Subject: Inspection ROV for hulls, dams and fish farms

Hello,

Our crews inspect ship hulls, dam faces and net pens, and pick up small lost objects. We need an underwater ROV with a gripper, a tether on a hand-wound reel and a hand-held controller showing live video. We expect to take 150 sets a year.

It works in fresh water and in the sea, down to 350 m (IP68) and up to 400 m from the operator. A dive lasts 2 hours at an average draw of 400 W, and the next must be able to start within 10 minutes, prepared on a wet deck. Divers work beside it, so nothing in the water may exceed 30 V DC. The controller must stand rain and spray (IP65).

The vehicle must hover without sinking or rising, move in every direction and hold any attitude, also with a 5 kg object in the gripper. Objects are up to 65 mm across. It must hold station in a 1 m/s head current. We work in the dark and need at least 10,000 lumens.

It goes through a 700 mm square hatch. The vehicle may be at most 1,000 mm long and 400 mm high, gripper included. It may weigh 30 kg, and the whole set 46 kg.

Handling is rough. We haul the vehicle out by its tether point with up to 750 N. People also grab it anywhere along its side guards and lift with 250 N. The reel is carried by its handle, which must take 300 N. The vehicle will bump into steel and concrete, and its propellers must survive that.

Regards,
Operations, inspection fleet

---

**What 350 m and a wet deck demand**

At 350 m the pressure is 3.5 MPa. Energy per dive is 400 W × 2 h = 800 Wh. The gripper load is 50 N, about half a metre ahead of the middle, so the thrusters must hold trim as well as lift. Weight in water must be near zero.

| Choice | Taken | Alternative | Why it loses |
|---|---|---|---|
| Energy | Battery aboard | Supply through the tether | 400 W at 30 V is 13 A. A 3 V drop over 800 m of copper needs about 60 mm² |
| Thrusters | Eight: four fore-and-aft, four across, slanted 42° | Four level at 45°, four upright | Surge falls from 320 to 226 N |
| | | Six | Two upright thrusters cannot hold both pitch and roll |
| Dry space | Separate hull and battery pod | One long tube | Every battery change opens the electronics on deck |
| Structure | Metal chassis under a flooded shell | Load-bearing shell | Guard and lifting loads would go through 3 mm plastic |

**Eight thrusters that keep out of each other's jets**

Each gives 80 N. That makes 4 × 80 = 320 N ahead, and at most 320 × cos 42° = 238 N sideways and 320 × sin 42° = 214 N vertically; for these two of the four cross thrusters run astern and give less. A cross jet has a radius of 56 mm and a duct reaches 25 mm behind its middle, so the pairs need 81 mm of stagger. They have 86 mm in front and 81 mm behind.

With 50 N in the jaws, the front cross pair must lift 50 × 813/404 = 101 N of its 107 N, while the rear pair pushes down 51 N. The fore-and-aft pairs lie 154 mm apart in height and can help in pitch.

A propeller takes 0.73 N m at 3,300 rpm, and the motor is rated at 0.8 N m. The 0.07 N m left must cover seal drag at depth, still to be measured. The motor runs dry in a sealed can. Sea pressure on the 8 mm shaft (176 N), thrust (80 N) and preload (75 N) make about 330 N. The rear 608 bearing takes this against a shoulder, so no glue joint carries end load.

The motor supply is capped at 60 A × 21.6 V = 1.3 kW. Each propeller takes 252 W at the shaft, so about four run at full thrust together.

**Two tubes, one diameter**

Hull and pod are both 124 mm outside with a 3.5 mm wall. Hoop stress is 3.5 × 62/3.5 = 62 MPa, and 72 MPa at the 3 mm O-ring seats; 6061-T6 yields at about 275 MPa. The pod tube would buckle at about 12 MPa. The 15 mm rear cap sees 1.24 × 3.5 × (59/15)² = 67 MPa and the 13 mm pod caps 89 MPa, roughly doubled at their central holes.

The pod holds 21.6 V × 46 Ah = 994 Wh, at 25.2 V when full. It slides out of the tail after two thumb screws, and a wet-mateable plug connects it.

**Floating level**

The shell floods. Thirty-one foam blocks and eight rail cores balance the weight in fresh water with one zinc disc on the keel. Nine more discs go on for the sea.

**Guards and lifting points**

Fluted 30 mm rails stand on bent 20 × 10 mm stays, and bows close their ends round the ducts. Each stay sits on a 3.2 mm metal seat in a window of the shell, so the plastic is not squeezed. The tether eye is bolted through a sleeve to the deck plate. At 750 N the strip beside its hole sees 750 × 112/4/198 mm³ = 106 MPa.

**A gripper that holds without power**

A gear motor turns an M6 × 1 screw at 0.35 N m. At 25% efficiency it pulls 2π × 0.35/0.001 × 0.25 = 550 N, which gives about 100 N at the jaw pads when nearly shut. A 13 mm stroke at 7 mm/s takes 1.9 s. The screw is self-locking. Sea pressure adds 176 N to closing, and opening must overcome it. The pads open at least 76 mm apart.

**400 m on a hand reel**

Between the 120 mm core and a 300 mm coil there is room for 15 layers of 48 turns: 720 × π × 0.21 = 475 m of 6 mm tether. A crank drives the drum directly. A knob presses a pad on the flange's rim, as drag or lock. A slip ring carries the two pairs.

**Pieces, materials and processes**

| Pieces | Material | Process and what it asks |
|---|---|---|
| Keel, deck, frames, arms | 6061-T6 plate, 8 mm | Laser cut, drilled and tapped in jigs; flat pieces joined by dowels and edge screws |
| Tubes, caps, motor cans, lamp housings | 6061-T6 | Turned; seats that must align are cut in one chucking |
| Motor shafts, push rod; yoke | 316 stainless | Turned, shaft journals ground; milled |
| Ducts, propellers (1,200 of each a year) | PA6-GF30 | Injection moulded; drafted, blades without overlap |
| Shells, nose plate, controller halves | PC-ABS | Injection moulded; drafted |
| Stays | 6061-T6 | Laser cut, bent soft, then aged |
| Board tray, battery handle | 5052-H32 | Laser cut and bent |
| Rails; bows | 6061-T6 | Sawn from fluted tube; bent soft, then aged |
| Buoyancy | PMI foam, 160 kg/m³ | Routed from sheet, sawn from rod |
| Reel frames, flanges; bars, core | 6061-T6 | Laser cut; sawn or turned |
| Tether guide, mounts, brake knob | Acetal | Milled or turned |

The ducts and propellers justify their moulds by number. At 150 a year the shells do so less clearly. Formed sheet would need less tooling, but it thins in the deep thruster bays.

**Bought parts and wiring**

Bought are motors, pressure seals, bearings, gear motor, underwater connectors, camera, video computer, LEDs, battery pack, slip ring, sticks and screen. Twelve leads (eight thrusters, two lamps, gripper, tether) plug into one ring of ports on the hull's rear cap. A depth sensor and a vacuum plug take the other two. The tether carries data on one pair and the switch-on loop on the other. In use a wire grip and snap hook take its pull, so the plug hangs slack.

**Assembly and service**

Thrusters, lamps, gripper, hull and pod are built as sealed units. Frames go onto the keel one at a time, then hull, leads, foam, deck and shells. Thrusters, guards and gripper follow, and the battery comes last. A propeller comes off with one nut. The foam beside the hull plugs is not glued to the chassis and draws out sideways.

**Check against the brief**

| Target | Verdict |
|---|---|
| 350 m | To be tested. Bought seals and connectors are rated 5.0 MPa, so the complete vehicle is proofed to no more than that |
| 2 h at 400 W | Met: 994/400 = 2.5 h |
| 10-minute turnaround | To be tested, with a charged spare pod, not in the model yet |
| 30 V in the water | Met: 25.2 V |
| 400 m from the operator | Met: 410 m is wound on, since the last turns must stay on the drum and 400 m would fall just short. There is room for 475 m, at more mass |
| Controller IP65 | To be tested; seam, sockets, sticks and buttons are sealed |
| Live video | Not shown: the lead from reel to controller must still be added to the model |
| Size | Met: about 894 × 612 × 350 mm (limits: 1,000 long, 400 high, 700 hatch) |
| Mass | Vehicle met by estimate: 25 kg of 30. Set to be weighed: without the spare pod it may reach 45.7 kg. The pod adds about 5.6 kg and takes the set past 46 kg: does the buyer count it in? |
| Hovering | Fresh water: to be trimmed; the one disc sits 56 mm off the middle and tilts the vehicle by about 2°, unless the thrusters hold it level. Sea: to be trimmed; nine discs weigh 9 × 0.075 = 0.67 kg in water, against about 0.63 kg of added lift |
| Any attitude, 5 kg held | To be tested; the front cross pair runs at 94% upright. Upside down it runs astern and gives less, so the fore-and-aft pairs' help must be worked out |
| 65 mm objects | Opening met: 76 mm. Grip to be tested: at 65 mm the pads slant about 30° each, so a smooth round object may slip forward; then the pockets must be deeper |
| 1 m/s current | To be tested. The hull drags about 65 N, but tether lying across the current adds 3.6 N/m, so some 70 m uses up the thrust at standstill; at 1 m/s there is less, to be worked out. Beyond that the target is missed, with no cheap cure: how much tether will the buyer have across such a current? |
| 10,000 lm | To be measured: 2 × 6,000 lm less losses in glass, ring and heat; above a sixth, stronger LEDs are needed |
| 750 N at tether point | Met from hook to deck: 106 of 275 MPa in the deck; hook and grip rated 100 kg (981 N). The tether's own strength is to be tested |
| 250 N anywhere on guards | Met. Midway between the stays, a stay sees 41 MPa and the keel plate under a lower rail 51 MPa. At a rail's front end 8 mm stays of 5052 would see 265 MPa, above their yield of about 190, and a 6 mm keel plate 91 × 265/64 = 377 MPa. So the stays are 10 mm thick, on M5 screws and of 6061 aged after bending, and the keel plate is 8 mm. Even without the bow's help they see 265 × (8/10)² = 170 MPa and 377 × (6/8)² = 212 MPa, below 275. With the load at the bow's front, the two front stays share 684 N, so 342 N each against 514 N with it at a rail's end |
| 300 N on reel handle | Met: 13 of 275 MPa at the bar's grooves |
| Bumps | To be tested; the ducts stand 35 mm outside the rails and need a bar there if they break |

There are three weak spots, and all stay open. Part of each lower front jet meets a rear duct about 400 mm behind it, and the thrust lost must be measured. The righting moment is only about 1.3 N m, so attitude depends on the thrusters until foam moves up or weight down. Smooth objects are held by little more than their own weight in friction, so the jaws have toothed pockets and hooked tips. One that slips can still hit a diver, so the manual must forbid diving under a held object, and the gripper needs a safety line for it. More grip is no cure: slanting pads would push a round object out all the harder, and a caught hand would suffer more.

design.py (build123d, millimetres) builds the pieces and their assembly, and ends with product, the parts list, where each made piece names the folder of its shop programs. Its other words: bodies: what moves as one, the first standing still; joins: how the copies of a body hold; joints: a tree, each at 0 in the pose drawn; stops: copies that meet at the end of a range; loops: pins that close a linkage; couples: gears, screws, belts and cables; cables: drawn only; order: each copy with the way it comes from, and how far; show: about six seconds of the product at work; along: threaded on before the wire is fixed; beside: lies by the product; bends: pressed aside as the other moves; yearly: how many are made in a year; spec: the ratings, loads, sizes and flows of such a product; drives: what moves each axis; tools: tool points with their payload; balances: it walks, flies, swims or balances. Part 1 of 5:

FILE: design.py
"""Eight-thruster inspection ROV with gripper, tether reel and controller. The nose points to -y."""

import math
from collections import namedtuple
from functools import cache

from build123d import *


# Levels and stations of the vehicle
BELLY_Z, AXIS_Z, PART_Z, DECK_Z = 88, 162, 180, 258  # belly, axis of hull and battery, seam of the shells, deck
WALL, PLATE, FRAME = 3, 8, 8  # shells; keel plate; cross frames and deck plate
KEEL_TOP, DECK_UNDER = BELLY_Z + WALL + PLATE, DECK_Z - WALL - FRAME
NOSE_Y, TAIL_Y = -300, 338
NOSE_FRAME_Y, HULL_FRAME_Y, MID_FRAME_Y = -232, -12, 123  # rear faces of the frames
FRAME_SCREW_X, FRAME_DOWEL_X, DOWEL_L, DOWEL_OUT = 56, 44, 10, 4

# Thrusters: duct centres on the +x side. Two pairs push along y, two pairs slant across it, staggered so that their jets pass the other ducts.
FRONT_LOWER, FRONT_UPPER, REAR_UPPER = (215, -194, 106), (170, -108, 173), (212, 215, 260)
REAR_LOWER = (172, 296, 128)
SLANT = 42  # of the cross thrusters, from level
FRONT_LUG_DIP, REAR_LUG_DIP = 15, 35  # the lugs of the fore-and-aft ducts point inboard and down
DUCT_R, OUTLET_R, DUCT_WALL, LIP_Z, OUTLET_Z = 66.5, 58.3, 4.2, 23, -25
STRUTS, STRUT_T = 3, 4
LUG_ROWS, LUG_END, LUG_PITCH, LUG_W, LUG_T, GUSSET_Z = (73, 87), 93, 24, 42, 5, -16
PROP_R, BLADES, PROP_BACK, PROP_FRONT, PIN_Z = 54, 5, -15, 4, 2
MOTOR_D, MOTOR_NOSE_Z, MOTOR_SEAM_Z, MOTOR_CAP_Z, MOTOR_END_Z = 44, 11, 72, 124, 130
STATOR_D, STATOR_Z, STACK = 40, 46, 32
FRONT_BEARING_Z, REAR_BEARING_Z, LEAD_R, CORES_R = 31, 108, 12.5, 14.5
# Sea pressure and thrust push the shaft inward, 332 N with the preload: from its rear shoulder through the 608 bearing into the floor of the cap's seat.
# A wave washer holds the 6900 in front against the shaft's collar, with more force than the thrust astern. Both bearings are k5 on the shaft
BEARING_SEAT, FRONT_JOURNAL, FRONT_BEARING_W, REAR_JOURNAL, REAR_BEARING_W, PRELOAD_H = 22.03, 10.006, 6, 8.006, 7, 1.5
SEAL_D, SEAL_W, SEAL_RING_T, TRACK_D, PROP_SEAT_D = 22, 7, 2, 8, 7.5  # two lip seals in a row
LEAD_D, CORES_D, MAIN_LEAD_D = 6, 3, 6.4
BLOCK_T, BLOCK_W, BLOCK_PITCH = 14, 34, 18
FRONT_ARM_Y, TAIL_FRAME_Y = FRONT_LOWER[1] - LIP_Z, REAR_UPPER[1] - LIP_Z
FRONT_BLOCK_END, REAR_BLOCK_END = FRONT_UPPER[1] - NOSE_FRAME_Y, REAR_LOWER[1] - TAIL_FRAME_Y  # from a cross thruster's axis to its frame

# Shell. Rows of the bow: y, half width at the seam, corners (x, z) from the seam inward, height on the centre line.
HOOD_ROWS = [(-308, 146, (143, 188), (136, 195), (129, 200), (121, 204), 208),
             (-274, 154, (150, 190), (139, 203), (129, 210), (118, 216), 224),
             (-240, 181, (178, 193), (158, 218), (134, 219), (112, 231), 237),
             (-206, 213, (211, 199), (180, 235), (138, 230), (106, 243), 247),
             (-172, 228, (226, 201), (192, 241), (138, 237), (102, 250), 253),
             (-138, 230, (228, 201), (194, 242), (138, 239), (100, 252), 254),
             (-104, 230, (228, 201), (194, 242), (138, 239), (100, 252), 254),
             (-70, 230, (228, 201), (194, 242), (138, 239), (100, 252), 254)]
CHIN_CORNERS = [((139, 141), (118, 114), 112), ((144, 137), (122, 103), 99), ((144, 135), (118, 87), 86)] + [((147, 140), (116, 87), 86)] * 5
# Outlines of the after body, seen from above, by level.
SEAM_PLAN = [(186, -96), (192, -5), (178, 120), (163, 180), (104, 180), (100, 320), (84, TAIL_Y)]
DECK_LEVELS = [(PART_Z, SEAM_PLAN),
               (220, [(183, -94), (190, -5), (171, 120), (151, 179), (102, 179), (98, 318), (82, 336)]),
               (DECK_Z, [(124, -92), (125, -5), (125, 110), (121, 177), (88, 177), (82, 310), (68, 328)])]
BELLY_LEVELS = [(PART_Z, SEAM_PLAN),
                (120, [(181, -94), (187, -5), (174, 120), (159, 178.5), (97, 178.5), (95, 317), (81, 335)]),
                (BELLY_Z, [(152, -92), (156, -5), (148, 115), (136, 176), (82, 176), (80, 310), (68, 328)])]
# The bays in which the front thrusters lie.
UPPER_BAY = [(PART_Z - 3, [(101, -162), (133, -206), (260, -206), (260, -38), (130, -38), (115, -63), (101, -87)]),
             (238, [(58, -150), (118, -208), (260, -208), (260, -36), (128.5, -36), (113, -62), (58, -88)]),
             (280, [(50, -151), (108, -210), (260, -210), (260, -34), (127.5, -34), (111, -61), (50, -88)])]
LOWER_BAY = [(PART_Z + 3, [(101, -162), (112, -180), (112, -226.5), (260, -226.5), (260, -38), (130, -38), (115, -63), (101, -87)]),
             (80, [(98, -163), (109, -181), (109, -228.5), (260, -228.5), (260, -35), (128, -35), (113, -61), (98, -86)])]
HUMP_Z = 274
HUMP_LEVELS = [(DECK_Z - 5, [(27, -86), (27, -10), (17, 66)]), (HUMP_Z, [(19, -80), (19, -14), (10, 52)])]
PANEL_X = 90  # the lines along the deck
SHELL_HOLE = 5.2  # for M4, with room for the shrinkage
EYE_Y, SOCKET_Y, CLIP_Y, CLIP_Z = -25, -62, -147, 256
EYE_COLLAR_D, EYE_SLEEVE_D, EYE_SHANK = 30, 22, 40  # the eye is bolted through a sleeve and the deck plate, and the shell passes over it
VENT_D, VENTS = 6, [(0, 44, HUMP_Z), (27, -103, 255)]  # let the air out as the shell floods
TAIL_VENTS = [(x, y, DECK_Z) for x in (-30, 0, 30) for y in (205, 300)]
FLANK_BOSS = (184, 11, 229)
STUD_X, STUD_Z, NOSE_FRAME_TOP = 30, 240, 229
MOUNT_X, MOUNT_Y = 44, -82
LEAD_IN = (18, CLIP_Y, 252)  # where the leads of the front upper thrusters enter the hood, in line with the clip's slots
GROMMET_HOLE, GROMMET_GRIP, SLEEVE_L = 16, 3.6, 24  # the hole passes a thruster's plug
NOSE_PLAN_R, NOSE_SIDE_R = 430, 230
NOSE_OUTLINE = [(0, 214), (122, 212), (140, 200), (153, 179), (142, 138), (120, 105), (0, 106)]
LAMP_X, LAMP_Z, LAMP_SCREW_R = 106, 178, 23
BLANK_X, BLANK_Z, BLANK_Y, BLANK_D = 87, 131, -281, 25
BEZEL_D, DRAIN_D, DRAIN_Z = 64, 5, 116

# Guards
RAIL_X, RAIL_D, RAIL_WALL, RAIL_Y, RAIL_L = 231, 30, 2.5, -225, 410
FLUTES, FLUTE_R, FLUTE_DEPTH = 16, 3.5, 0.7  # along the rails and across their plugs' collars
RAIL_RISE = 73  # from the deck or belly to the rail's axis; the lower rails stand on the floor
RAIL_ZS = (BELLY_Z - RAIL_RISE, DECK_Z + RAIL_RISE)
STAY_YS, STAY_W, STAY_T = (-42, 131), 20, 10
FOOT_X, FOOT_W, FOOT_PITCH = 106, 36, 20
STAY_SEAT_T = 3.2  # each stay is screwed down on a metal seat, which stands in a window of the shell and leaves the shell unsqueezed
STAY_KNEE_X, STAY_KNEE_R, STAY_ARCH_R, STAY_RISE = 124, 15, 64, 64
BOW_W, BOW_T, BOW_TANG, BOW_OUT_R, BOW_OUT, BOW_GAP, BOW_DOWN_R = 18, 10, 29, 45, 46, 16, 58
PLUG_COLLAR_D, PLUG_COLLAR, BOW_SCREWS = RAIL_D, 4, (7, 19)

# Pressure hull and battery pod
TUBE_D, TUBE_BORE, SEAT_D, SKIRT_D = 124, 117, 118, 108
RELIEF_D, RELIEF_L = 119.4, 8  # the O-rings pass the screws' holes unsqueezed
CAP_FLANGE, CAP_L, CAP_SCREW_Z, CAP_RINGS = 3, 27, 8, (13.5, 20.5)
HULL_Y, HULL_L, HULL_FLOOR = HULL_FRAME_Y - FRAME, 217, 15
POD_Y, POD_L, POD_FLOOR = 335, 272, 13
PORT_R, PORTS, HULL_SCREW_R, POST_X, POST_THREAD = 41, 14, 55.5, 74, 6
TRAY_T, TRAY_W, TRAY_TOP, TRAY_L, EAR_X, EAR_Z, STANDOFF_L = 3, 101.6, -1, 205, 22, 7.5, 6
BOARD_T, DRIVER_SIZE, DRIVER_HOLES = 1.6, (48, 35), [(-20, -13.5), (20, 13.5)]
BOARD_SIZE, POWER_BOARD_SIZE = (90, 66), (98, 76)
BOARD_HOLES, POWER_BOARD_HOLES = ([(x, y) for x in (-37, 37) for y in (4 - long / 2, long / 2 - 4)] for _, long in (BOARD_SIZE, POWER_BOARD_SIZE))
DRIVERS = [(x, -61 - 36.5 * k) for k in range(4) for x in (-24.5, 24.5)]
POWER_BOARD_Y, CONTROL_BOARD_Y = -81, -155
# Where wires and plugs meet the boards, from each board's middle
PHASE_XS, PHASE_Y, SUPPLY_X, SUPPLY_YS, DRIVER_BUS_AT = (-16.6, -4.2, 8.2), 15.1, 20.6, (-1.7, -5.9), (0, -13.8)
BATTERY_AT, OUTLET_X, OUTLET_YS, LINK_AT, POWER_LINK_Y = (7.5, 30), 43, (16.5, 5, -6.5, -18), (10, 28), -33
LAMP_PLUG_AT, GRIPPER_PLUG_AT, WAKE_PLUG_AT = (43, 27.5), (25, 34), (-32, 27.5)
SENSOR_PLUG_AT, BUS_PLUG_AT, COMPASS_PLUG_AT, COMPUTER_PLUG_X, PROBE_PLUG_X = (-12, 28), (20, -28), (0, -28), 39, -25

# Gripper
GRIP_Y, GRIP_Z, BARREL_D, BARREL_BORE = -466, 68, 32, 26  # the jaws' pivots lie at GRIP_Y
BARREL_FRONT, COLLAR_FRONT, COLLAR_BACK, BARREL_BACK = -26, -132, -135, -330  # neck and barrel meet at the drive mount's collar
BARREL_SCREW_IN, BARREL_RELIEF_D, BARREL_RELIEF_L = 5, 27.3, 7.5  # from each tube's ends; the O-rings pass the screws' holes unsqueezed
PIVOT_X, JAW_T, JAW_L, ROD_D, STROKE = 18, 9, 59, 8, 13
YOKE_W, YOKE_H, YOKE_BACK, YOKE_SCREW_X = 48, 16, -18, 9.5
DRIVE_Z, DRIVE_SCREW_X, BUFFER_T = -149, 9, 2  # a buffer washer ends the stroke each way
GRIPPER_BOARD_D, GRIPPER_BOARD_HOLES, GRIPPER_WIRES_Y, MOTOR_WIRE_XS = 25, [(-8.6, 0), (8.6, 0)], 8.8, (2.4, -0.8)
CLAMP_YS, CLAMP_T, CLAMP_SCREW_X = (-228, -158), 12, 25

# Controller
PAD_PLAN, PAD_BLEND = [(118, -68), (129, -54), (129, 40), (95, 68)], 14
PAD_SEAM, PAD_TOP, PAD_WALL, PAD_TILT, PAD_Y = 23, 34, 2.5, 22, 84  # it rests clear of the rear stays' feet
SCREEN, SCREEN_Y, STICK_AT, BUTTONS_AT = (164, 104), -4, (103, 28), [(101, -6), (100, -28)]
PORT_XS, PORT_Z, PORT_W, PORT_H = (-40, 0, 40), 14, 22, 8
PAD_GRIP_X, PAD_PIP = 86, (118, -14)  # where the grips begin; the pip on each
PAD_SCREWS, PAD_BOARD_SCREWS = [(20, -56), (111, -47), (88, 52), (20, 56)], [(62, -16), (62, -50)]
# The case keeps rain and spray out (IP65): a tongue on the top half squeezes a sponge cord in the bottom half's rim, and each socket's flange a sponge gasket, both by 35%.
# The screws have sealing washers, the screen is taped in all round, and a membrane plug lets the case breathe
PAD_RIM, PAD_GROOVE_W, PAD_TONGUE_W, PAD_TONGUE_H, SPONGE_T, SPONGE_FITTED = 4.4, 2.2, 1.6, 1.1, 2, 1.3
PORT_FLANGE, PORT_SEAT_Y, PAD_VENT, PAD_CELL_Y = 2.5, PAD_PLAN[0][1] + PAD_RIM + 0.15, (0, -25), 19.5

# Reel
REEL_AT, REEL_TURN = (481, -12, 0), 2
AXLE_Z, FLANGE_D, FLANGE_T, DRUM_W, CORE_D, COIL_D, TETHER_D = 178, 326, 4, 290, 120, 300, 6
REEL_X, REEL_T = 163, 6  # inner faces and thickness of the side frames
TOP_BAR, BASE_BARS, BAR_D, BAR_PITCH = (-122, 371), [(-141, 18), (128, 18)], 28, 14
GUIDE_RODS, GUIDE_X, GUIDE_W, GUIDE_T = [(-123, 331), (-114, 313)], -39, 30, 16  # the tether's inner coupling passes between the rods
REEL_SOCKET, SOCKET_THREAD = (40, 115), 16
# The slip ring's lead passes the frame in a grommet beside the socket, and reaches the socket's tail under a cover, clear of the drum
REEL_LEAD_D, REEL_GROMMET_D, REEL_GROMMET_X, COVER_TURN, COVER_SIZE, COVER_FLOOR = 3, 6, 21, 40, (58, 22, 11), 1.5
BRAKE_SPOT, BRAKE_THREAD = (80, 50), 16  # over the flange's rim, clear of the crank
# A wire grip on the tether, half a metre before its plug, takes the pull to the vehicle's eye by a snap hook; the plug then hangs slack
TETHER_GRIP_L, GRIP_EYE_Z, GRIP_EYE_R, GRIP_EYE_ASIDE, GRIP_WIRE = 80, 100, 6.5, 5.7, 3
CRANK_R, CRANK_T, CRANK_DOWN, SQUARE = 78, 10, 35, 12
CORE_WALL, AXLE_SCREW_R, JOURNAL_D, BUSH_PLAY = 3, 20, 20, 0.15

# Fasteners: thread -> pitch, clearance hole; head diameter, height and key of each kind
PITCH = {2.5: 0.45, 3: 0.5, 4: 0.7, 5: 0.8, 6: 1, 8: 1.25}
CLEAR = {2.5: 2.9, 3: 3.4, 4: 4.5, 5: 5.5, 6: 6.6, 8: 9}
HEADS = {"ISO4762": {2.5: (4.5, 2.5, 2), 3: (5.5, 3, 2.5), 4: (7, 4, 3), 5: (8.5, 5, 4)},
         "ISO7380": {3: (5.7, 1.65, 2), 4: (7.6, 2.2, 2.5), 5: (9.5, 2.75, 3), 6: (10.5, 3.3, 4)},
         "ISO10642": {3: (6.72, 1.86, 2), 4: (8.96, 2.48, 2.5), 5: (11.2, 3.1, 3)}}

UP, DOWN, FORE, AFT, RIGHT, LEFT = (0, 0, 1), (0, 0, -1), (0, -1, 0), (0, 1, 0), (1, 0, 0), (-1, 0, 0)
SIDES = (-1, 1)
ON_BASE = (Align.CENTER, Align.CENTER, Align.MIN)
HANGING = (Align.CENTER, Align.CENTER, Align.MAX)


# ---------------------------------------------------------------- features
def polar(r, degrees):
    return r * math.cos(math.radians(degrees)), r * math.sin(math.radians(degrees))


def both_sides(half):
    """A closed outline from its +x half."""
    return [*half, *((-x, y) for x, y in reversed(half) if x)]


Bore = namedtuple("Bore", "at along d depth tap tap_depth pitch sink ream", defaults=(0, 0, 0, 0, False))


def plain(at, along, d, depth, ream=False):
    return Bore(at, along, d, depth, ream=ream)


def passing(at, along, m, depth, sunk=False):
    """Clearance hole for a screw, countersunk for ISO 10642."""
    return Bore(at, along, CLEAR[m], depth, sink=HEADS["ISO10642"][m][0] if sunk else 0)


def tapped(at, along, m, depth, through=False, pitch=0):
    pitch = pitch or PITCH[m]
    return Bore(at, along, round(m - pitch, 2), depth if through else depth + 3 * pitch, m, depth, pitch)


def radial(r, degrees, z):
    """Place and direction of a hole that runs toward the z axis."""
    return (*polar(r, degrees), z), (*polar(-1, degrees), 0)


def drill(bores):
    """Cuts the holes from the part that is being built; threads are plain, at the major diameter."""
    tools = []
    for b in bores:
        mouth = b.sink or b.tap or b.d
        step = [(b.d / 2, (b.sink - b.d) / 2)] if b.sink else [(b.tap / 2, b.tap_depth), (b.d / 2, b.tap_depth)] if 0 < b.tap_depth < b.depth else []
        last = b.d if step else mouth
        points = [(0, -0.6), (mouth / 2, -0.6), *([(mouth / 2, 0)] if b.sink else []), *step, (last / 2, b.depth), (0, b.depth)]
        tools.append(Solid.revolve(Face(Wire.make_polygon([(r, 0, z) for r, z in points])), 360, Axis.Z).moved(Plane(b.at, z_dir=b.along).location))
    add(tools, mode=Mode.SUBTRACT)


Turned = namedtuple("Turned", "outer inner grooves", defaults=((), ()))  # (d, z) with z rising; grooves: (z, width, root d)


def stepped(z, *steps, bore=False, edge=0.4):
    """Profile from z on, by steps (d, to z) or cones (d, d, to z); corners that stand out are chamfered by edge."""
    corners = []
    for step in steps:
        corners += [p for p in ((step[0], z), (step[-2], step[-1])) if p not in corners[-1:]]
        z = step[-1]
    out, inward = [], 1 if bore else -1
    for k, (d, z) in enumerate(corners):
        for other, way in ((k - 1, 1), (k + 1, -1)):
            is_end = not 0 <= other < len(corners)
            rise = 99 if is_end else (corners[other][0] - d) * inward / 2 * (corners[other][1] == z)
            if rise > 0 and d and corners[k + way][0] == d:
                size = min(edge, rise)
                out += [(d + 2 * inward * size, z), (d, z + way * size)][::way]
                break
        else:
            out.append((d, z))
    return [p for k, p in enumerate(out) if not k or math.dist(p, out[k - 1]) > 1e-6]


def turn(shape):
    """Adds the turned shape about z to the part that is being built."""
    inner = list(shape.inner)
    ends = [(0, shape.outer[-1][1]), (0, shape.outer[0][1])]
    tool = lambda points: Face(Wire.make_polygon([(d / 2, 0, z) for d, z in points]))
    section = tool([*shape.outer, *ends])
    if inner:
        section = section.cut(tool([*inner, (0, inner[-1][1]), (0, inner[0][1])]))
    for z, width, root in shape.grooves:
        outside = is_outside(shape, z + width / 2, root)
        mouth = diameter_at(shape.outer, z + width / 2) + 2 if outside else diameter_at(inner, z + width / 2) - 2
        section = section.cut(tool([(root, z), (mouth, z), (mouth, z + width), (root, z + width)]))
    revolve(section.faces(), Axis.Z)


def diameter_at(profile, z):
    return next((a + (b - a) * (z - u) / (v - u) for (a, u), (b, v) in zip(profile, profile[1:]) if u <= z < v), 0)


def is_outside(shape, z, root):
    """A groove belongs to the face that is nearer to its root."""
    bore = diameter_at(shape.inner, z)
    return not bore or diameter_at(shape.outer, z) - root <= root - bore


def rounded(points, radius):
    """Flat outline with round corners; a point's third number is its own radius."""
    ends = []
    for k, p in enumerate(points):
        here, before, after = (Vector(*q[:2]) for q in (p, points[k - 1], points[(k + 1) % len(points)]))
        a, b = (before - here).normalized(), (after - here).normalized()
        half = math.radians(a.get_angle(b)) / 2
        reach = min((p[2] if len(p) > 2 else radius) / math.tan(half), 0.49 * (before - here).length, 0.49 * (after - here).length)
        crown = here + (a + b).normalized() * reach * (1 - math.sin(half)) / math.cos(half) if reach > 0.05 else None
        ends.append((here + a * reach, crown, here + b * reach) if crown else (here, None, here))
    arcs = [Edge.make_three_point_arc(*e) for e in ends if e[1]]
    return Face(Wire([*arcs, *(Edge.make_line(ends[k - 1][2], e[0]) for k, e in enumerate(ends))]))


def mirrored(half):
    """Corners of a symmetric plate from those of its +x half."""
    return [*half, *((-p[0], *p[1:]) for p in reversed(half) if p[0])]


def blended(corners, reaches):
    """Section of a sculpted body: straight runs between corners that are blended over their reach."""
    corners, edges, ends = [Vector(c) for c in corners], [], []
    for k, (here, reach) in enumerate(zip(corners, reaches)):
        ends.append([here + (q - here).normalized() * min(reach, 0.45 * (q - here).length) for q in (corners[k - 1], corners[(k + 1) % len(corners)])])
    for k, (here, reach) in enumerate(zip(corners, reaches)):
        edges += [Edge.make_line(ends[k - 1][1], ends[k][0])] + ([Edge.make_bezier(ends[k][0], here, ends[k][1])] if reach else [])
    return Face(Wire(edges))


def inset(points, by):
    """The polygon with each side moved inward."""
    area = sum(a[0] * b[1] - a[1] * b[0] for a, b in zip(points, points[1:] + points[:1]))
    out = []
    for k, p in enumerate(points):
        a, b = (Vector(p) - Vector(points[k - 1])).normalized(), (Vector(points[(k + 1) % len(points)]) - Vector(p)).normalized()
        move = Vector(-a.Y - b.Y, a.X + b.X) * (math.copysign(1, area) * by / (1 + a.dot(b)))
        out.append((p[0] + move.X, p[1] + move.Y))
    return out


def by_levels(levels, reach):
    """A body through outlines at several heights."""
    with BuildPart() as body:
        loft([blended([(x, y, z) for x, y in plan], [reach] * len(plan)) for z, plan in levels], ruled=True)
    return body.part


def across(y):
    """The plane of a frame whose rear face lies at y: x to the right, y up, z forward."""
    return Plane((0, y, 0), x_dir=RIGHT, z_dir=FORE)


def pad(at, d, foot_z, slope=12):
    """A round drafted pad or boss with its flat face at `at`, growing toward the level foot_z."""
    height = foot_z - at[2]
    return Solid.make_cone(d / 2, d / 2 + abs(height) * math.tan(math.radians(slope)), abs(height), Plane(at, z_dir=(0, 0, height)))


# ---------------------------------------------------------------- thruster: z toward the motor's tail, x toward the lug
DUCT_SCREW_ANGLES, CAP_SCREW_ANGLES = (0, 120, 240), (60, 180, 300)
DUCT_SCREW_R, HUB_FLOOR, HUB_TOP, CAN_NOSE_D, MOTOR_SCREW_Z = 15, 8, 24, 37.8, 119
STRUT_Z, RIB_R, RIB_HEAD, RIB_FOOT, RIB_END = 12, 55, 4.4, 6, OUTLET_Z + 1
DUCT_INSIDE = [(DUCT_R - DUCT_WALL, LIP_Z), (58.4, 2), (OUTLET_R - 2.3, OUTLET_Z)]
LUG_SPOTS = [(x, side * LUG_PITCH / 2) for x in LUG_ROWS for side in SIDES]


def duct_ring():
    with BuildSketch(Plane.XZ) as foil:
        with BuildLine():
            ThreePointArc((DUCT_R, LIP_Z), (DUCT_INSIDE[1][0] + DUCT_WALL, 2), (OUTLET_R, OUTLET_Z))
            Line((OUTLET_R, OUTLET_Z), DUCT_INSIDE[2])
            ThreePointArc(*DUCT_INSIDE)
            ThreePointArc(DUCT_INSIDE[0], (DUCT_R - DUCT_WALL / 2, LIP_Z + DUCT_WALL / 2), (DUCT_R, LIP_Z))
        make_face()
    return foil.sketch


def strut_section(x, low, high):
    """Across a strut or rib at x: widest at STRUT_Z, where the mould parts."""
    wide = STRUT_T / 2
    return Face(Wire.make_polygon([(x, y, z) for y, z in both_sides([(wide - 0.6, low), (wide, STRUT_Z), (wide - 0.7, high)])]))


@cache
def make_duct():
    with BuildPart() as rib:  # a strut's foot runs down the wall
        with BuildSketch(Plane.YZ.offset(RIB_R - 1)):
            Polygon(*both_sides([(RIB_FOOT / 2, RIB_END), (RIB_HEAD / 2, STRUT_Z + 1)]), align=None)
        extrude(amount=8, dir=RIGHT)
        add(turned(Turned([(2 * RIB_R + 1, OUTLET_Z), (2 * RIB_R, STRUT_Z + 2)])), mode=Mode.SUBTRACT)
    with BuildPart() as strut:
        extrude(strut_section(MOTOR_D / 2 - 1.5, HUB_FLOOR + 1, LIP_Z - 1), DUCT_R - MOTOR_D / 2 - 2, dir=RIGHT)
        add(rib.part)
        with BuildSketch(Plane.XZ):
            Polygon((0, OUTLET_Z), (OUTLET_R - 1, OUTLET_Z), (60.5, 2), (DUCT_R - 2, LIP_Z), (0, LIP_Z), align=None)
        revolve(axis=Axis.Z, mode=Mode.INTERSECT)
    with BuildPart() as lug:
        extrude(rounded([(DUCT_R - 8, -LUG_W / 2, 0), (LUG_END, -LUG_W / 2), (LUG_END, LUG_W / 2), (DUCT_R - 8, LUG_W / 2, 0)], 3).moved(Location((0, 0, LIP_Z))), LUG_T, dir=DOWN, taper=2)
        for side in SIDES:  # gussets
            y = side * (LUG_W / 2 - 2)
            loft([Face(Wire.make_polygon([(52, y - t, z), (x, y - t, z), (x, y + t, z), (52, y + t, z)])) for x, t, z in ((LUG_END - 2, 1.7, LIP_Z - 3), (55, 1.1, GUSSET_Z))], ruled=True)
        with BuildSketch(Plane.XZ):
            Polygon((0, OUTLET_Z), (OUTLET_R - 1, OUTLET_Z), (60.5, 2), (DUCT_R - 2, LIP_Z), (DUCT_R - 2, 30), (0, 30), align=None)
        revolve(axis=Axis.Z, mode=Mode.SUBTRACT)
    with BuildPart() as duct:
        revolve(duct_ring().faces(), Axis.Z)
        turn(Turned([(MOTOR_D - 0.4, HUB_FLOOR), (MOTOR_D + 0.2, STRUT_Z), (MOTOR_D - 0.4, HUB_TOP)],
                    [(PIN_L + 1, HUB_FLOOR), (PIN_L + 1.2, MOTOR_NOSE_Z), (CAN_NOSE_D + 0.15, MOTOR_NOSE_Z), (CAN_NOSE_D + 0.5, HUB_TOP)]))
        with PolarLocations(0, STRUTS, 60):
            add(strut.part)
        add(lug.part)
        drill([passing((x, y, LIP_Z), DOWN, 4, LUG_T + 0.5) for x, y in LUG_SPOTS])
        drill([passing((*polar(DUCT_SCREW_R, a), HUB_FLOOR), UP, 3, MOTOR_NOSE_Z - HUB_FLOOR + 0.5) for a in DUCT_SCREW_ANGLES])
    return duct.part


BLADE_Z = -5.5
BLADE_ROWS = [(12, 7, 5, 3.6), (56, 17, 3.2, 1.7)]  # radius, half chord across and along the axis, thickness: 66 mm pitch
HUB_D, PIN_D, PIN_L = 34, 3, 16


def blade_section(row, hand):
    x, across_, along, thick = row
    at = lambda share, lift: Vector(x, hand * across_ * share, BLADE_Z + along * share + lift)
    faces = [Edge.make_bezier(at(-1, 0.4 * s), at(0, (thick - 0.4) * s), at(1, 0.4 * s)) for s in SIDES]
    return Face(Wire([faces[0], Edge.make_line(at(1, -0.4), at(1, 0.4)), faces[1].reversed(), Edge.make_line(at(-1, 0.4), at(-1, -0.4))]))


def propeller(hand):
    with BuildPart() as blade:
        loft([blade_section(row, hand) for row in BLADE_ROWS], ruled=True)
        with BuildSketch(Plane.XY.offset(PROP_BACK)):  # the tip follows the duct
            Circle(PROP_R)
            add(rounded([(HUB_D / 2 - 2.5, -24, 0), (46, -24, 0), (46, -17.5, 0), (PROP_R + 1, -8.5, 0), (PROP_R + 1, 8.5, 0), (46, 17.5, 0), (46, 24, 0), (HUB_D / 2 - 2.5, 24, 0)], 0), mode=Mode.INTERSECT)
        extrude(amount=PROP_FRONT - PROP_BACK, mode=Mode.INTERSECT)
    with BuildPart() as prop:
        turn(Turned([(HUB_D - 3, PROP_BACK), (HUB_D - 0.2, PROP_BACK + 2), (HUB_D, BLADE_Z), (HUB_D - 0.2, PROP_FRONT)]))
        with PolarLocations(0, BLADES):
            add(blade.part)
        add(hub_hollow(), mode=Mode.SUBTRACT)
    return prop.part


@cache
def hub_hollow():
    """Coring, shaft bore and the slot for the drive pin."""
    with BuildPart() as hollow:
        turn(Turned([(HUB_D - 6.6, PROP_BACK + 3), (HUB_D - 5.4, PROP_FRONT + 1)], [(16.4, PROP_BACK + 3), (15.8, PROP_FRONT + 1)]))
        turn(Turned([(PROP_SEAT_D + 0.1, PROP_BACK - 1), (PROP_SEAT_D + 0.6, PROP_FRONT + 1)]))
        with BuildSketch(Plane.XY.offset(PIN_Z - PIN_D / 2)):
            Rectangle(PIN_L + 2, PIN_D + 0.15)
        extrude(amount=PIN_D + 1, taper=-1)
    return hollow.part


@cache
def make_right_propeller():
    return propeller(1)


@cache
def make_left_propeller():
    return propeller(-1)


# Seat of the lip seals and the wall that backs them, seat of the wave washer and the bearing, room for the windings, seat of the stator and of the cap's O-ring, relief at the screws
SEAL_ZS = (MOTOR_NOSE_Z + SEAL_W, MOTOR_NOSE_Z + 2 * SEAL_W + SEAL_RING_T)  # the seals' backs
SEAL_WALL_BORE, WINDING_Z, MOTOR_RELIEF_D, MOTOR_RELIEF_Z = 9, FRONT_BEARING_Z + FRONT_BEARING_W, STATOR_D + 1.3, MOTOR_SCREW_Z - 3
PRELOAD_Z, THRUST_Z, THRUST_BORE = FRONT_BEARING_Z - PRELOAD_H, REAR_BEARING_Z + REAR_BEARING_W, 19  # the seats' floors; the cap's touches the outer ring only
MOTOR_CAN = Turned(stepped(MOTOR_NOSE_Z, (CAN_NOSE_D, HUB_TOP + 0.3), (MOTOR_D, 110), (MOTOR_D + 2, MOTOR_CAP_Z)),
                   [(SEAL_D + 0.8, MOTOR_NOSE_Z), (SEAL_D, MOTOR_NOSE_Z + 1), (SEAL_D, SEAL_ZS[1]), (SEAL_WALL_BORE, SEAL_ZS[1]), (SEAL_WALL_BORE, PRELOAD_Z),
                    (BEARING_SEAT, PRELOAD_Z), (BEARING_SEAT, WINDING_Z - 0.4), (22.8, WINDING_Z), (38, WINDING_Z), (38, STATOR_Z), (STATOR_D + 0.05, STATOR_Z),
                    (STATOR_D + 0.05, MOTOR_RELIEF_Z - 1.8), (MOTOR_RELIEF_D, MOTOR_RELIEF_Z), (MOTOR_RELIEF_D, MOTOR_CAP_Z - 0.4), (MOTOR_RELIEF_D + 0.8, MOTOR_CAP_Z)],
                   [(MOTOR_SEAM_Z, 1, MOTOR_D - 0.6)])
MOTOR_CAN_HOLES = [*(tapped((*polar(DUCT_SCREW_R, a), MOTOR_NOSE_Z), UP, 3, 6) for a in DUCT_SCREW_ANGLES),
                   *(passing(*radial(MOTOR_D / 2 + 1, a, MOTOR_SCREW_Z), 3, 3.6, sunk=True) for a in CAP_SCREW_ANGLES)]
MOTOR_RING_Z, MOTOR_PILOT_D = 111, MOTOR_RELIEF_D - 0.2
MOTOR_CAP = Turned(stepped(REAR_BEARING_Z, (STATOR_D, MOTOR_RELIEF_Z), (STATOR_D, MOTOR_PILOT_D, MOTOR_RELIEF_Z + 0.6), (MOTOR_PILOT_D, MOTOR_CAP_Z),
                           (MOTOR_D + 2, MOTOR_END_Z - 2), (MOTOR_D + 2, MOTOR_D - 2, MOTOR_END_Z)),
                   [(22.8, REAR_BEARING_Z), (BEARING_SEAT, REAR_BEARING_Z + 0.4), (BEARING_SEAT, THRUST_Z), (THRUST_BORE, THRUST_Z), (THRUST_BORE, THRUST_Z + 1)], [(MOTOR_RING_Z, 2.7, STATOR_D - 3)])
MOTOR_CAP_HOLES = [tapped((LEAD_R, 0, MOTOR_END_Z), DOWN, 10, 8, pitch=1), plain((CORES_R, 0, REAR_BEARING_Z), UP, 4.5, 12),
                   *(tapped(*radial(MOTOR_PILOT_D / 2, a, MOTOR_SCREW_Z), 3, 6.5) for a in CAP_SCREW_ANGLES)]
SHAFT_TIP, TRACK_Z = -24, PROP_FRONT + 2.5
GROUND = [(TRACK_D, TRACK_Z, FRONT_BEARING_Z), (FRONT_JOURNAL, FRONT_BEARING_Z, WINDING_Z), (REAR_JOURNAL, REAR_BEARING_Z, THRUST_Z)]  # the seals' track is hard chromed
MOTOR_SHAFT_HOLES = [plain(*radial(PROP_SEAT_D / 2, 0, PIN_Z), PIN_D - 0.02, PROP_SEAT_D, ream=True)]


def motor_shaft(stock=0):
    """Each seat is larger than the one before it, so no bearing touches the seals' track and no lip the pin's hole. The nut's washer seats on the first step."""
    track, front, rear = ((d + stock, end) for d, _, end in GROUND)
    return Turned(stepped(SHAFT_TIP, (5, PROP_BACK), (PROP_SEAT_D, TRACK_Z - 1.5), (PROP_SEAT_D, TRACK_D + stock, TRACK_Z + 3 * stock), track, front, (12.5, STATOR_Z), (9.97, REAR_BEARING_Z), rear, edge=0.3),
                  (), [(PROP_BACK - 1.5, 1.5, 3.9)])


def turned(shape, holes=()):
    """A lathe piece with the holes that are drilled after turning."""
    with BuildPart() as piece:
        turn(shape)
        if holes:
            drill(holes)
    return piece.part


@cache
def make_motor_can():
    return turned(MOTOR_CAN, MOTOR_CAN_HOLES)


@cache
def make_motor_cap():
    return turned(MOTOR_CAP, MOTOR_CAP_HOLES)


@cache
def make_motor_shaft():
    return turned(motor_shaft(), MOTOR_SHAFT_HOLES)


@cache
def make_stator():
    with BuildPart() as stator:
        turn(Turned(stepped(STATOR_Z - 6, (36, STATOR_Z), (STATOR_D, STATOR_Z + STACK), (36, STATOR_Z + STACK + 6)), [(25.5, STATOR_Z - 6), (25.5, STATOR_Z + STACK + 6)]))
        with Locations((0, 0, STATOR_Z - 6), (0, 0, STATOR_Z + STACK)), PolarLocations(15.5, 9):  # between the coils
            Box(7, 1.2, 6, align=ON_BASE, mode=Mode.SUBTRACT)
    return stator.part


@cache
def make_rotor():
    return turned(Turned(stepped(STATOR_Z, (24.7, STATOR_Z + STACK)), stepped(STATOR_Z, (10, STATOR_Z + STACK), bore=True)))


BLOCK_START = DUCT_R + 1.5
BLOCK_THREADS = [tapped((x, y, LIP_Z), UP, 4, 8) for x, y in LUG_SPOTS]


def block_end_holes(end):
    return [tapped((end, side * BLOCK_PITCH / 2, LIP_Z + BLOCK_T / 2), LEFT, 5, 10) for side in SIDES]


def block_outline(end):
    return rounded([(BLOCK_START, -BLOCK_W / 2), (end, -BLOCK_W / 2), (end, BLOCK_W / 2), (BLOCK_START, BLOCK_W / 2)], 2)


def carrying_block(end):
    """Carries a cross thruster on its frame."""
    with BuildPart() as block:
        extrude(block_outline(end).moved(Location((0, 0, LIP_Z))), BLOCK_T, dir=UP)
        drill(BLOCK_THREADS + block_end_holes(end))
    return block.part


@cache
def make_thruster_block():
    return carrying_block(FRONT_BLOCK_END)


@cache
def make_tail_block():
    return carrying_block(REAR_BLOCK_END)


def thruster(centre, side, tail, lug):
    flip = lambda v: (side * v[0], v[1], v[2])
    return Plane(flip(centre), x_dir=flip(lug), z_dir=flip(tail)).location


def inboard(dip):
    return -math.cos(math.radians(dip)), 0, -math.sin(math.radians(dip))


THRUSTER_NAMES = [f"{row} {hand}" for row in ("front lower", "front upper", "rear upper", "rear lower") for hand in ("starboard", "port")]
THRUSTERS = [thruster(centre, side, tail, lug) for centre, tail, lug in (
    (FRONT_LOWER, FORE, inboard(FRONT_LUG_DIP)), (FRONT_UPPER, inboard(-SLANT), FORE),
    (REAR_UPPER, FORE, inboard(REAR_LUG_DIP)), (REAR_LOWER, inboard(SLANT), FORE)) for side in SIDES]
RIGHT_HANDED, LEFT_HANDED = (0, 3, 5, 6), (1, 2, 4, 7)


def point(place, *xyz):
    return (place * Location(xyz)).position


def way(place, *xyz):
    return point(place, *xyz) - place.position


def seen_from_ahead(place, *xyz):
    p = point(place, *xyz)
    return p.X, p.Z


# ---------------------------------------------------------------- shells, in the vehicle's coordinates
def bow_body(upper, wall):
    """The bow above or below the seam, or with wall the room in it."""
    sections = []
    for (y, wide, *hood, crown), (*chin, keel) in zip(HOOD_ROWS, CHIN_CORNERS):
        half = [(wide, PART_Z), *hood, (0, crown)] if upper else [(wide, PART_Z), *chin, (0, keel)]
        points = inset(both_sides(half), wall)
        if wall:
            points[0], points[-1] = [(x + (x - u) * (z - past) / (v - z), past) for (x, z), (u, v), past in ((points[0], points[1], PART_Z + 1 - 2 * upper), (points[-1], points[-2], PART_Z + 1 - 2 * upper))]
        reaches = [0, 5, 9, 14, 4, 45] if upper else [0, 14, 12, 45]
        sections.append(blended([(x, y - bool(wall), z) for x, z in points], reaches + reaches[-2::-1]))
    with BuildPart() as bow:
        loft(sections)
    return bow.part


def after_body(levels, wall):
    toward_seam = 1 if levels[-1][0] < PART_Z else -1
    shifts = [(1, 1), (1, 0.4 * wall), (0.5, wall)] if wall else [(0, 0)] * 3
    return by_levels([(z + toward_seam * dz, inset(both_sides(plan), wall * share)) for (z, plan), (share, dz) in zip(levels, shifts)], 12)


def bays(levels, wall):
    right = by_levels([(z - wall / 3 * (z > PART_Z + 5), inset(plan, -wall)) for z, plan in levels], 9)
    return [right, right.mirror(Plane.YZ)]


def nose_sweep(front, back):
    """What lies between two depths behind the nose's skin."""
    def arc(depth):
        centre = Vector(0, NOSE_Y + NOSE_SIDE_R, PART_Z)
        return [centre + Vector(0, *polar(NOSE_SIDE_R - depth, 180 + a)) for a in (-24, 0, 30)]
    a, b = arc(front), arc(back)
    section = Face(Wire([Edge.make_three_point_arc(*a), Edge.make_line(a[2], b[2]), Edge.make_three_point_arc(*b[::-1]), Edge.make_line(b[0], a[0])]))
    upright = Axis((0, NOSE_Y + NOSE_PLAN_R, 0), UP)
    return Solid.revolve(section.rotate(upright, -32), 64, upright)


def notch(corners, plane, depth):
    return Solid.extrude(plane * Face(Wire.make_polygon(corners)), plane.z_dir * depth)


def pairs(tools):
    return [t for tool in tools for t in (tool, tool.mirror(Plane.YZ))]


def upright_hole(x, y, d, z0, z1):
    return Solid.make_cone(d / 2 + 0.02 * abs(z1 - z0), d / 2, abs(z1 - z0), Plane((x, y, z0), z_dir=(0, 0, z1 - z0)))


def stay_seat_outline(play=0):
    half = [(FOOT_W / 2 - 2, FOOT_X - 10), (FOOT_W / 2 - 2, FOOT_X + 2), (4, FOOT_X + 8.5)]
    return rounded([(x, y) for y, x in inset(mirrored(half), -play)], 3 + play)


def stay_windows(z):
    """Through the shell's wall, whose underside lies at z."""
    return pairs([Solid.extrude(stay_seat_outline(0.5).moved(Pos(0, y, z - 0.1)), (0, 0, WALL + 0.2)) for y in STAY_YS])


FOOT_SCREWS = [(side * FOOT_X, y + k * FOOT_PITCH / 2) for side in SIDES for y in STAY_YS for k in SIDES]
STUD_Y = NOSE_FRAME_Y - FRAME / 2
CHIN_SCREWS = [(side * FRAME_SCREW_X, -208) for side in SIDES]
REAR_LEAD_IN, FRONT_LEAD_IN = (189, -22, 205), (114, -222, 149)  # where the leads of the fore-and-aft thrusters pass the shell
BELLY_GATE, FLOOD_YS = (0, 60, BELLY_Z - 5), (-8, 34)
TRIM_SPOTS = [(side * FRAME_SCREW_X, y) for y in (32, 74, -48, 172, 130) for side in SIDES]  # stations for the trim weights
TAIL_OPENING = TUBE_D / 2 + 2


@cache
def upper_shell_bodies():
    """The upper shell's outer body, and the hollow in it with all its openings."""
    with BuildPart() as outer:
        add(bow_body(True, 0))
        add(after_body(DECK_LEVELS, 0))
        add(by_levels([(z, both_sides(plan)) for z, plan in HUMP_LEVELS], 12))
        add([pad((side * STUD_X, STUD_Y, STUD_Z), 15, STUD_Z - 9, 20) for side in SIDES])
        add(pad((0, CLIP_Y, CLIP_Z), 12, CLIP_Z - 4, 30))
        add([*(pad((x, y, z + 0.5), VENT_D + 3, z - 3) for x, y, z in VENTS), *pairs([pad(FLANK_BOSS, 4.5, FLANK_BOSS[2] - 10, 5)])])
        add(pairs([notch([(PANEL_X - 2.5, DECK_Z - 1), (PANEL_X + 2.5, DECK_Z - 1), (PANEL_X, DECK_Z + 1)], across(75), 141)]))
        add([nose_sweep(-40, WALL), *bays(UPPER_BAY, 0)], mode=Mode.SUBTRACT)
    with BuildPart() as hollow:
        add(bow_body(True, WALL))
        add(after_body(DECK_LEVELS, WALL))
        add(by_levels([(z - WALL, inset(both_sides(plan), 2)) for z, plan in HUMP_LEVELS], 11))
        add([pad((side * STUD_X, STUD_Y, STUD_Z - WALL), 11, STUD_Z - 12, 20) for side in SIDES])
        add(pad((0, CLIP_Y, CLIP_Z - WALL), 10, CLIP_Z - 8, 30))
        add(bays(UPPER_BAY, WALL), mode=Mode.SUBTRACT)
        add(stay_windows(DECK_Z - WALL))
        add([upright_hole(x, y, SHELL_HOLE, DECK_Z - 5, DECK_Z + 2) for x, y in [(-MOUNT_X, MOUNT_Y), (MOUNT_X, MOUNT_Y), (0, CLIP_Y)]])
        add([upright_hole(0, EYE_Y, EYE_COLLAR_D + 2, HUMP_Z - 5, HUMP_Z + 2), upright_hole(0, SOCKET_Y, SOCKET_THREAD + 0.2, HUMP_Z - 5, HUMP_Z + 2)])
        add([upright_hole(x, y, VENT_D, z - 8, z + 2) for x, y, z in VENTS + TAIL_VENTS])
        add(pairs([upright_hole(STUD_X, STUD_Y, 9.2, STUD_Z - 5, STUD_Z + 2), upright_hole(*LEAD_IN[:2], GROMMET_HOLE - 0.1, 245, 260),
                   notch([(125, 170), (126, 186), (153, 215), (168, 203), (169, 170)], across(-190), 26),  # the thruster block
                   notch([(TAIL_FRAME_Y - FRAME - 3, 170), (TAIL_FRAME_Y - FRAME - 1, 240), (TAIL_FRAME_Y + 1, 240), (TAIL_FRAME_Y + 3, 170)], Plane.YZ.offset(80), 36),  # the rear arm
                   notch([(REAR_LEAD_IN[1] + dy, z) for dy, z in both_sides([(6, 170), (4.5, REAR_LEAD_IN[2] + 7)])], Plane.YZ.offset(180), 20)]))
        add(Solid.make_cylinder(TAIL_OPENING, 25, Plane((0, TAIL_Y - 20, AXIS_Z), z_dir=AFT)))
    return outer.part, hollow.part


def hollowed(outer, hollow):
    with BuildPart() as shell:
        add(outer)
        add(hollow, mode=Mode.SUBTRACT)
    return shell.part


@cache
def make_upper_shell():
    return hollowed(*upper_shell_bodies())


@cache
def lower_shell_bodies():
    with BuildPart() as outer:
        add(bow_body(False, 0))
        add(after_body(BELLY_LEVELS, 0))
        add(pad(BELLY_GATE, 30, BELLY_Z + 1, 35))
        add([nose_sweep(-40, WALL), *bays(LOWER_BAY, 0), *(pad((x, y, BELLY_Z), 12, BELLY_Z - 6, 25) for x, y in CHIN_SCREWS)], mode=Mode.SUBTRACT)
    with BuildPart() as hollow:
        add(bow_body(False, WALL))
        add(after_body(BELLY_LEVELS, WALL))
        add(pad((*BELLY_GATE[:2], BELLY_GATE[2] + WALL), 27, BELLY_Z + 5, 35))
        add([*bays(LOWER_BAY, WALL), *(pad((x, y, BELLY_Z + WALL), 15, BELLY_Z - 4, 25) for x, y in CHIN_SCREWS)], mode=Mode.SUBTRACT)
        add([upright_hole(x, y, SHELL_HOLE, BELLY_Z + 5, BELLY_Z - 2) for x, y in [*CHIN_SCREWS, *TRIM_SPOTS]])
        add(stay_windows(BELLY_Z))
        add([notch(both_sides([(32, y - CLAMP_T / 2 - 1), (32, y + CLAMP_T / 2 + 1)]), Plane.XY.offset(80), 16) for y in CLAMP_YS])
        add(notch(both_sides([(38, y) for y in FLOOD_YS]), Plane.XY.offset(80), 16))  # floods the shell and lets three leads in
        add(pairs([notch([(100, 190), (101, 159), (124, 159), (148, 176), (149, 190)], across(-218), 16),  # the lamp and the thruster block
                   *(notch([(y - FRAME - 3, 190), (y - FRAME - 1, KEEL_TOP - 1), (y + 1, KEEL_TOP - 1), (y + 3, 190)], Plane.YZ.offset(x), 45) for x, y in ((80, FRONT_ARM_Y), (72, TAIL_FRAME_Y)))]))  # the arms
        add(Solid.make_cylinder(TAIL_OPENING, 25, Plane((0, TAIL_Y - 20, AXIS_Z), z_dir=AFT)))
        add(notch(both_sides([(POST_X + 11, 190), (POST_X + 10, AXIS_Z - 14)]), across(TAIL_Y + 5), 14))
    return outer.part, hollow.part


@cache
def make_lower_shell():
    return hollowed(*lower_shell_bodies())


LAMP_Y = NOSE_FRAME_Y - FRAME  # the lamps' flanges and the nose plate's wells seat here
CONE_Y = LAMP_Y - 20.5


def nose_cone(x, z, *rows):
    """A round body along y through rows (d, y)."""
    section = Face(Wire.make_polygon([(x + d / 2, y, z) for d, y in [(0, rows[0][1]), *rows, (0, rows[-1][1])]]))
    return Solid.revolve(section, 360, Axis((x, 0, z), AFT))


@cache
def nose_plate_bodies():
    """The nose with its recesses as a solid, and all that lies ahead of the plate's back."""
    with BuildPart() as nose:
        extrude(across(LAMP_Y + 2) * rounded(mirrored(NOSE_OUTLINE), 14), 70, dir=FORE, taper=0.8)
        add(nose_sweep(-40, 0), mode=Mode.SUBTRACT)
        add(pairs([nose_cone(LAMP_X, LAMP_Z, (29, CONE_Y + 1), (66, CONE_Y - 40)),
                   nose_cone(BLANK_X, BLANK_Z, (CLEAR[4], LAMP_Y + 1), (CLEAR[4] + 0.1, LAMP_Y - 3), (10, LAMP_Y - 3), (12, BLANK_Y), (BLANK_D + 0.4, BLANK_Y), (BLANK_D + 1.4, NOSE_Y - 2))]), mode=Mode.SUBTRACT)
        add([nose_cone(0, AXIS_Z, (BEZEL_D + 0.6, NOSE_Y + 14), (BEZEL_D + 2.6, NOSE_Y - 2)), nose_cone(0, DRAIN_Z, (DRAIN_D, NOSE_Y + 16), (DRAIN_D + 1.6, NOSE_Y))], mode=Mode.SUBTRACT)
    with BuildPart() as ahead:
        add(nose_sweep(-150, WALL))
        add(pairs([nose_cone(LAMP_X, LAMP_Z, (36, CONE_Y), (69, CONE_Y - 36)),
                   nose_cone(BLANK_X, BLANK_Z, (15, LAMP_Y), (17.5, BLANK_Y + 2.5), (BLANK_D + 5, BLANK_Y + 2.5), (BLANK_D + 6, NOSE_Y))]))
    return nose.part, ahead.part


@cache
def make_nose_plate():
    nose, ahead = nose_plate_bodies()
    with BuildPart() as plate:
        add(nose)
        add(ahead, mode=Mode.INTERSECT)
    return plate.part


BLANK_RING_Z, BLANK_RING_D = -3.5, 9.5  # an O-ring grips in the well
PRY_GROOVE = (1.5, 2, BLANK_D - 4)  # takes a blade where the head stands proud
BLANK = Turned([(11, -7), (11.6, -5.5), (12.05, 0), (BLANK_D, 0), (BLANK_D, 4.2), (BLANK_D - 1.6, 5)], (), [(BLANK_RING_Z - 1, 2, BLANK_RING_D), PRY_GROOVE])


@cache
def make_blank():  # closes the well of a nose screw
    return turned(BLANK)


STUD = Turned(stepped(-7, (4, 0), (9, STUD_Z - NOSE_FRAME_TOP), (12, STUD_Z - NOSE_FRAME_TOP + 12)), (), [(-2, 2, 3)])
STUD_HOLES = [tapped((0, 0, STUD.outer[-1][1]), DOWN, 5, 8)]


@cache
def make_stud():  # holds the hood and takes an accessory
    return turned(STUD, STUD_HOLES)


EYE_SLEEVE_L = HUMP_Z - DECK_UNDER - FRAME

EYE_SLEEVE = Turned(stepped(0, (EYE_SLEEVE_D, EYE_SLEEVE_L)), stepped(0, (8.2, EYE_SLEEVE_L), bore=True))


@cache
def make_eye_sleeve():
    return turned(EYE_SLEEVE)


CLIP_SIZE, CLIP_X, CLIP_LIFT = (22, 14, 12), 8, 15
CLIP_HOLES = [passing((0, 0, CLIP_SIZE[2]), DOWN, 4, CLIP_SIZE[2])]


@cache
def make_cable_clip():
    with BuildPart() as clip:
        with BuildSketch():
            RectangleRounded(*CLIP_SIZE[:2], 3)
            with Locations((-CLIP_X - 3, 0), (CLIP_X + 3, 0)):
                SlotOverall(13.2, 7.2, mode=Mode.SUBTRACT)
        extrude(amount=CLIP_SIZE[2])
        drill(CLIP_HOLES)
    return clip.part


MOUNT_SIZE = (22, 12, 14)
MOUNT_HOLES = [passing((0, 0, MOUNT_SIZE[2]), DOWN, 4, MOUNT_SIZE[2], sunk=True)]


@cache
def make_accessory_mount():
    with BuildPart() as mount:
        with BuildSketch():
            RectangleRounded(*MOUNT_SIZE[:2], 3)
        extrude(amount=MOUNT_SIZE[2])
        drill(MOUNT_HOLES)
    return mount.part


# ---------------------------------------------------------------- chassis
def plate(face, thickness, holes):
    """A piece that is cut from plate and then drilled."""
    with BuildPart() as piece:
        extrude(face, thickness, dir=UP)
        drill(holes)
    return piece.part


def windows(outline, spans):
    with BuildSketch() as sketch:
        add(rounded(mirrored(outline), 6))
        for y0, y1 in spans:
            with Locations((0, (y0 + y1) / 2)):
                RectangleRounded(2 * FRAME_SCREW_X - 16, y1 - y0, 6, mode=Mode.SUBTRACT)
        with Locations(*((side * 80, y) for side in SIDES for y in STAY_YS)):
            Circle(10, mode=Mode.SUBTRACT)
    return sketch.sketch.face()


FRAME_YS = [y - FRAME / 2 for y in (HULL_FRAME_Y, MID_FRAME_Y, TAIL_FRAME_Y, NOSE_FRAME_Y)]
DECK_SCREWS = [(side * FRAME_SCREW_X, y) for y in FRAME_YS[:3] for side in SIDES]
ARM_SCREW_XS, ARM_DOWEL_XS = (67, 97), (77, 87)
KEEL_SCREWS, KEEL_DOWELS = ([*((side * frame_x, y) for y in FRAME_YS for side in SIDES), *((side * x, FRONT_ARM_Y - FRAME / 2) for side in SIDES for x in arm_xs)]
                            for frame_x, arm_xs in ((FRAME_SCREW_X, ARM_SCREW_XS), (FRAME_DOWEL_X, ARM_DOWEL_XS)))
CLAMP_SCREWS = [(side * CLAMP_SCREW_X, y) for y in CLAMP_YS for side in SIDES]
WINGS = [(64, -72), (107.5, -58.5), (116, -42), (116, -22), (64, -8), (64, 99), (116, 112), (116, 149), (64, 163), (64, TAIL_FRAME_Y, 2)]
KEEL_HOLES = [*(passing((x, y, 0), UP, 4, PLATE, sunk=True) for x, y in KEEL_SCREWS),
              *(tapped((x, y, 0), UP, 5, PLATE, through=True) for x, y in FOOT_SCREWS),
              *(tapped((x, y, 0), UP, 4, PLATE, through=True) for x, y in [*CHIN_SCREWS, *CLAMP_SCREWS, *TRIM_SPOTS]),
              *(plain((x, y, 0), UP, 3.05, PLATE, ream=True) for x, y in KEEL_DOWELS)]
DECK_HOLES = [*(passing((x, y, FRAME), DOWN, 4, FRAME, sunk=True) for x, y in DECK_SCREWS),
              *(tapped((x, y, FRAME), DOWN, 5, FRAME, through=True) for x, y in FOOT_SCREWS),
              *(tapped((x, y, FRAME), DOWN, 4, FRAME, through=True) for x, y in [(-MOUNT_X, MOUNT_Y), (MOUNT_X, MOUNT_Y)]),
              plain((0, EYE_Y, FRAME), DOWN, 8.4, FRAME)]


def keel_outline():
    return windows([(64, -243), (64, -233), (104, -229), (104, -213), (64, -200), *WINGS], [(-221, -165), (-151, -23), (-9, 112), (126, 181)])


def deck_outline():
    return windows([(50, -89), *WINGS], [(-74, -36), (-9, MID_FRAME_Y - FRAME), (MID_FRAME_Y, TAIL_FRAME_Y - FRAME)])


@cache
def make_keel_plate():
    return plate(keel_outline(), PLATE, KEEL_HOLES)


@cache
def make_deck_plate():
    return plate(deck_outline(), FRAME, DECK_HOLES)


def face_holes(kind, spots, m, both=True, sunk=False):
    """Holes through a frame at (x, z), on both sides of the centre line."""
    return [kind((side * x, z, FRAME), DOWN, m, FRAME, sunk or kind is tapped) for x, z in spots for side in (SIDES if both else (1,))]


def edge_holes(xs, z, along):
    return [tapped((x, z, FRAME / 2), along, 4, 9) for x in xs]


def foot_holes(screw_xs, dowel_xs):
    return [*edge_holes(screw_xs, KEEL_TOP, (0, 1, 0)), *(plain((x, KEEL_TOP, FRAME / 2), (0, 1, 0), 2.98, DOWEL_L - DOWEL_OUT + 1.5, ream=True) for x in dowel_xs)]


FEET = foot_holes((-FRAME_SCREW_X, FRAME_SCREW_X), (-FRAME_DOWEL_X, FRAME_DOWEL_X))
FRAME_BORE, FRAME_LEAD_IN = TUBE_D + 0.6, 1
HEADS_OF_FRAME = edge_holes((-FRAME_SCREW_X, FRAME_SCREW_X), DECK_UNDER, (0, -1, 0))
LEGS = [(66, DECK_UNDER, 2), (46, DECK_UNDER, 2), (40, 231)]


def block_screws(k):
    return [seen_from_ahead(THRUSTERS[k], 0, side * BLOCK_PITCH / 2, LIP_Z + BLOCK_T / 2) for side in SIDES]


def lug_screws(k):
    return [seen_from_ahead(THRUSTERS[k], x, y, LIP_Z) for x, y in LUG_SPOTS]


def frame_outline(half, bore=FRAME_BORE, openings=()):
    """A cross frame round the hull or the battery pod, standing on the keel plate."""
    with BuildSketch() as sketch:
        add(rounded(mirrored([(66, KEEL_TOP, 2), *half]), 7))
        with Locations((0, AXIS_Z)):
            Circle(bore / 2, mode=Mode.SUBTRACT)
        if bore > TUBE_D:
            with Locations((0, KEEL_TOP)):
                Rectangle(64, 24, mode=Mode.SUBTRACT)
        for x, z, d in openings:
            with Locations((x, z), (-x, z)):
                Circle(d / 2, mode=Mode.SUBTRACT)
    return sketch.sketch.face()


def nose_frame_outline():
    return frame_outline([(100, 122), (98, 147), (128, 153), (165, 201), (154, 212), (112, 208), (76, 206), (44, NOSE_FRAME_TOP)], openings=[(LAMP_X, LAMP_Z, 32.6)])


def hull_frame_outline():
    return frame_outline([*LEGS[:2], (44, 221)], 2 * PORT_R + 20)


def mid_frame_outline():
    return frame_outline([(71, 134), (71, 190), *LEGS])


def tail_frame_outline():
    return frame_outline([(80, KEEL_TOP + 3), (128, 102), (156, 87), (169, 101), (142, 130), (82, 148), (82, 184), (150, 189), (167, 203), (146, 237), (134, 235), (120, 231), (66, 231), *LEGS],
                         openings=[(84, 208, 24), (113, 209, 22), (86, 124, 24), (115, 120, 18)])


def front_arm_outline():
    return rounded([(60, KEEL_TOP, 2), (119, KEEL_TOP), (129, 61), (154, 67), (142, 112), (98, 120), (60, 114, 2)], 6)


HULL_SCREWS = [(x, AXIS_Z + z) for x, z in (polar(HULL_SCREW_R, a) for a in (-45, 45))]
NOSE_FRAME_HOLES = [*FEET, *(tapped((side * STUD_X, NOSE_FRAME_TOP, FRAME / 2), (0, -1, 0), 4, 8) for side in SIDES),
                    *face_holes(tapped, [(LAMP_X, LAMP_Z + side * LAMP_SCREW_R) for side in SIDES], 3), *face_holes(tapped, [(BLANK_X, BLANK_Z)], 4),
                    *face_holes(passing, block_screws(3), 5, sunk=True)]
HULL_FRAME_HOLES = [*FEET, *HEADS_OF_FRAME, *face_holes(passing, HULL_SCREWS, 4)]
MID_FRAME_HOLES = [*FEET, *HEADS_OF_FRAME]
TAIL_FRAME_HOLES = [*FEET, *HEADS_OF_FRAME, *face_holes(tapped, lug_screws(5), 4), *face_holes(tapped, [(POST_X, AXIS_Z)], POST_THREAD), *face_holes(passing, block_screws(7), 5, sunk=True)]
FRONT_ARM_HOLES = [*foot_holes(ARM_SCREW_XS, ARM_DOWEL_XS), *face_holes(tapped, lug_screws(1), 4, both=False)]
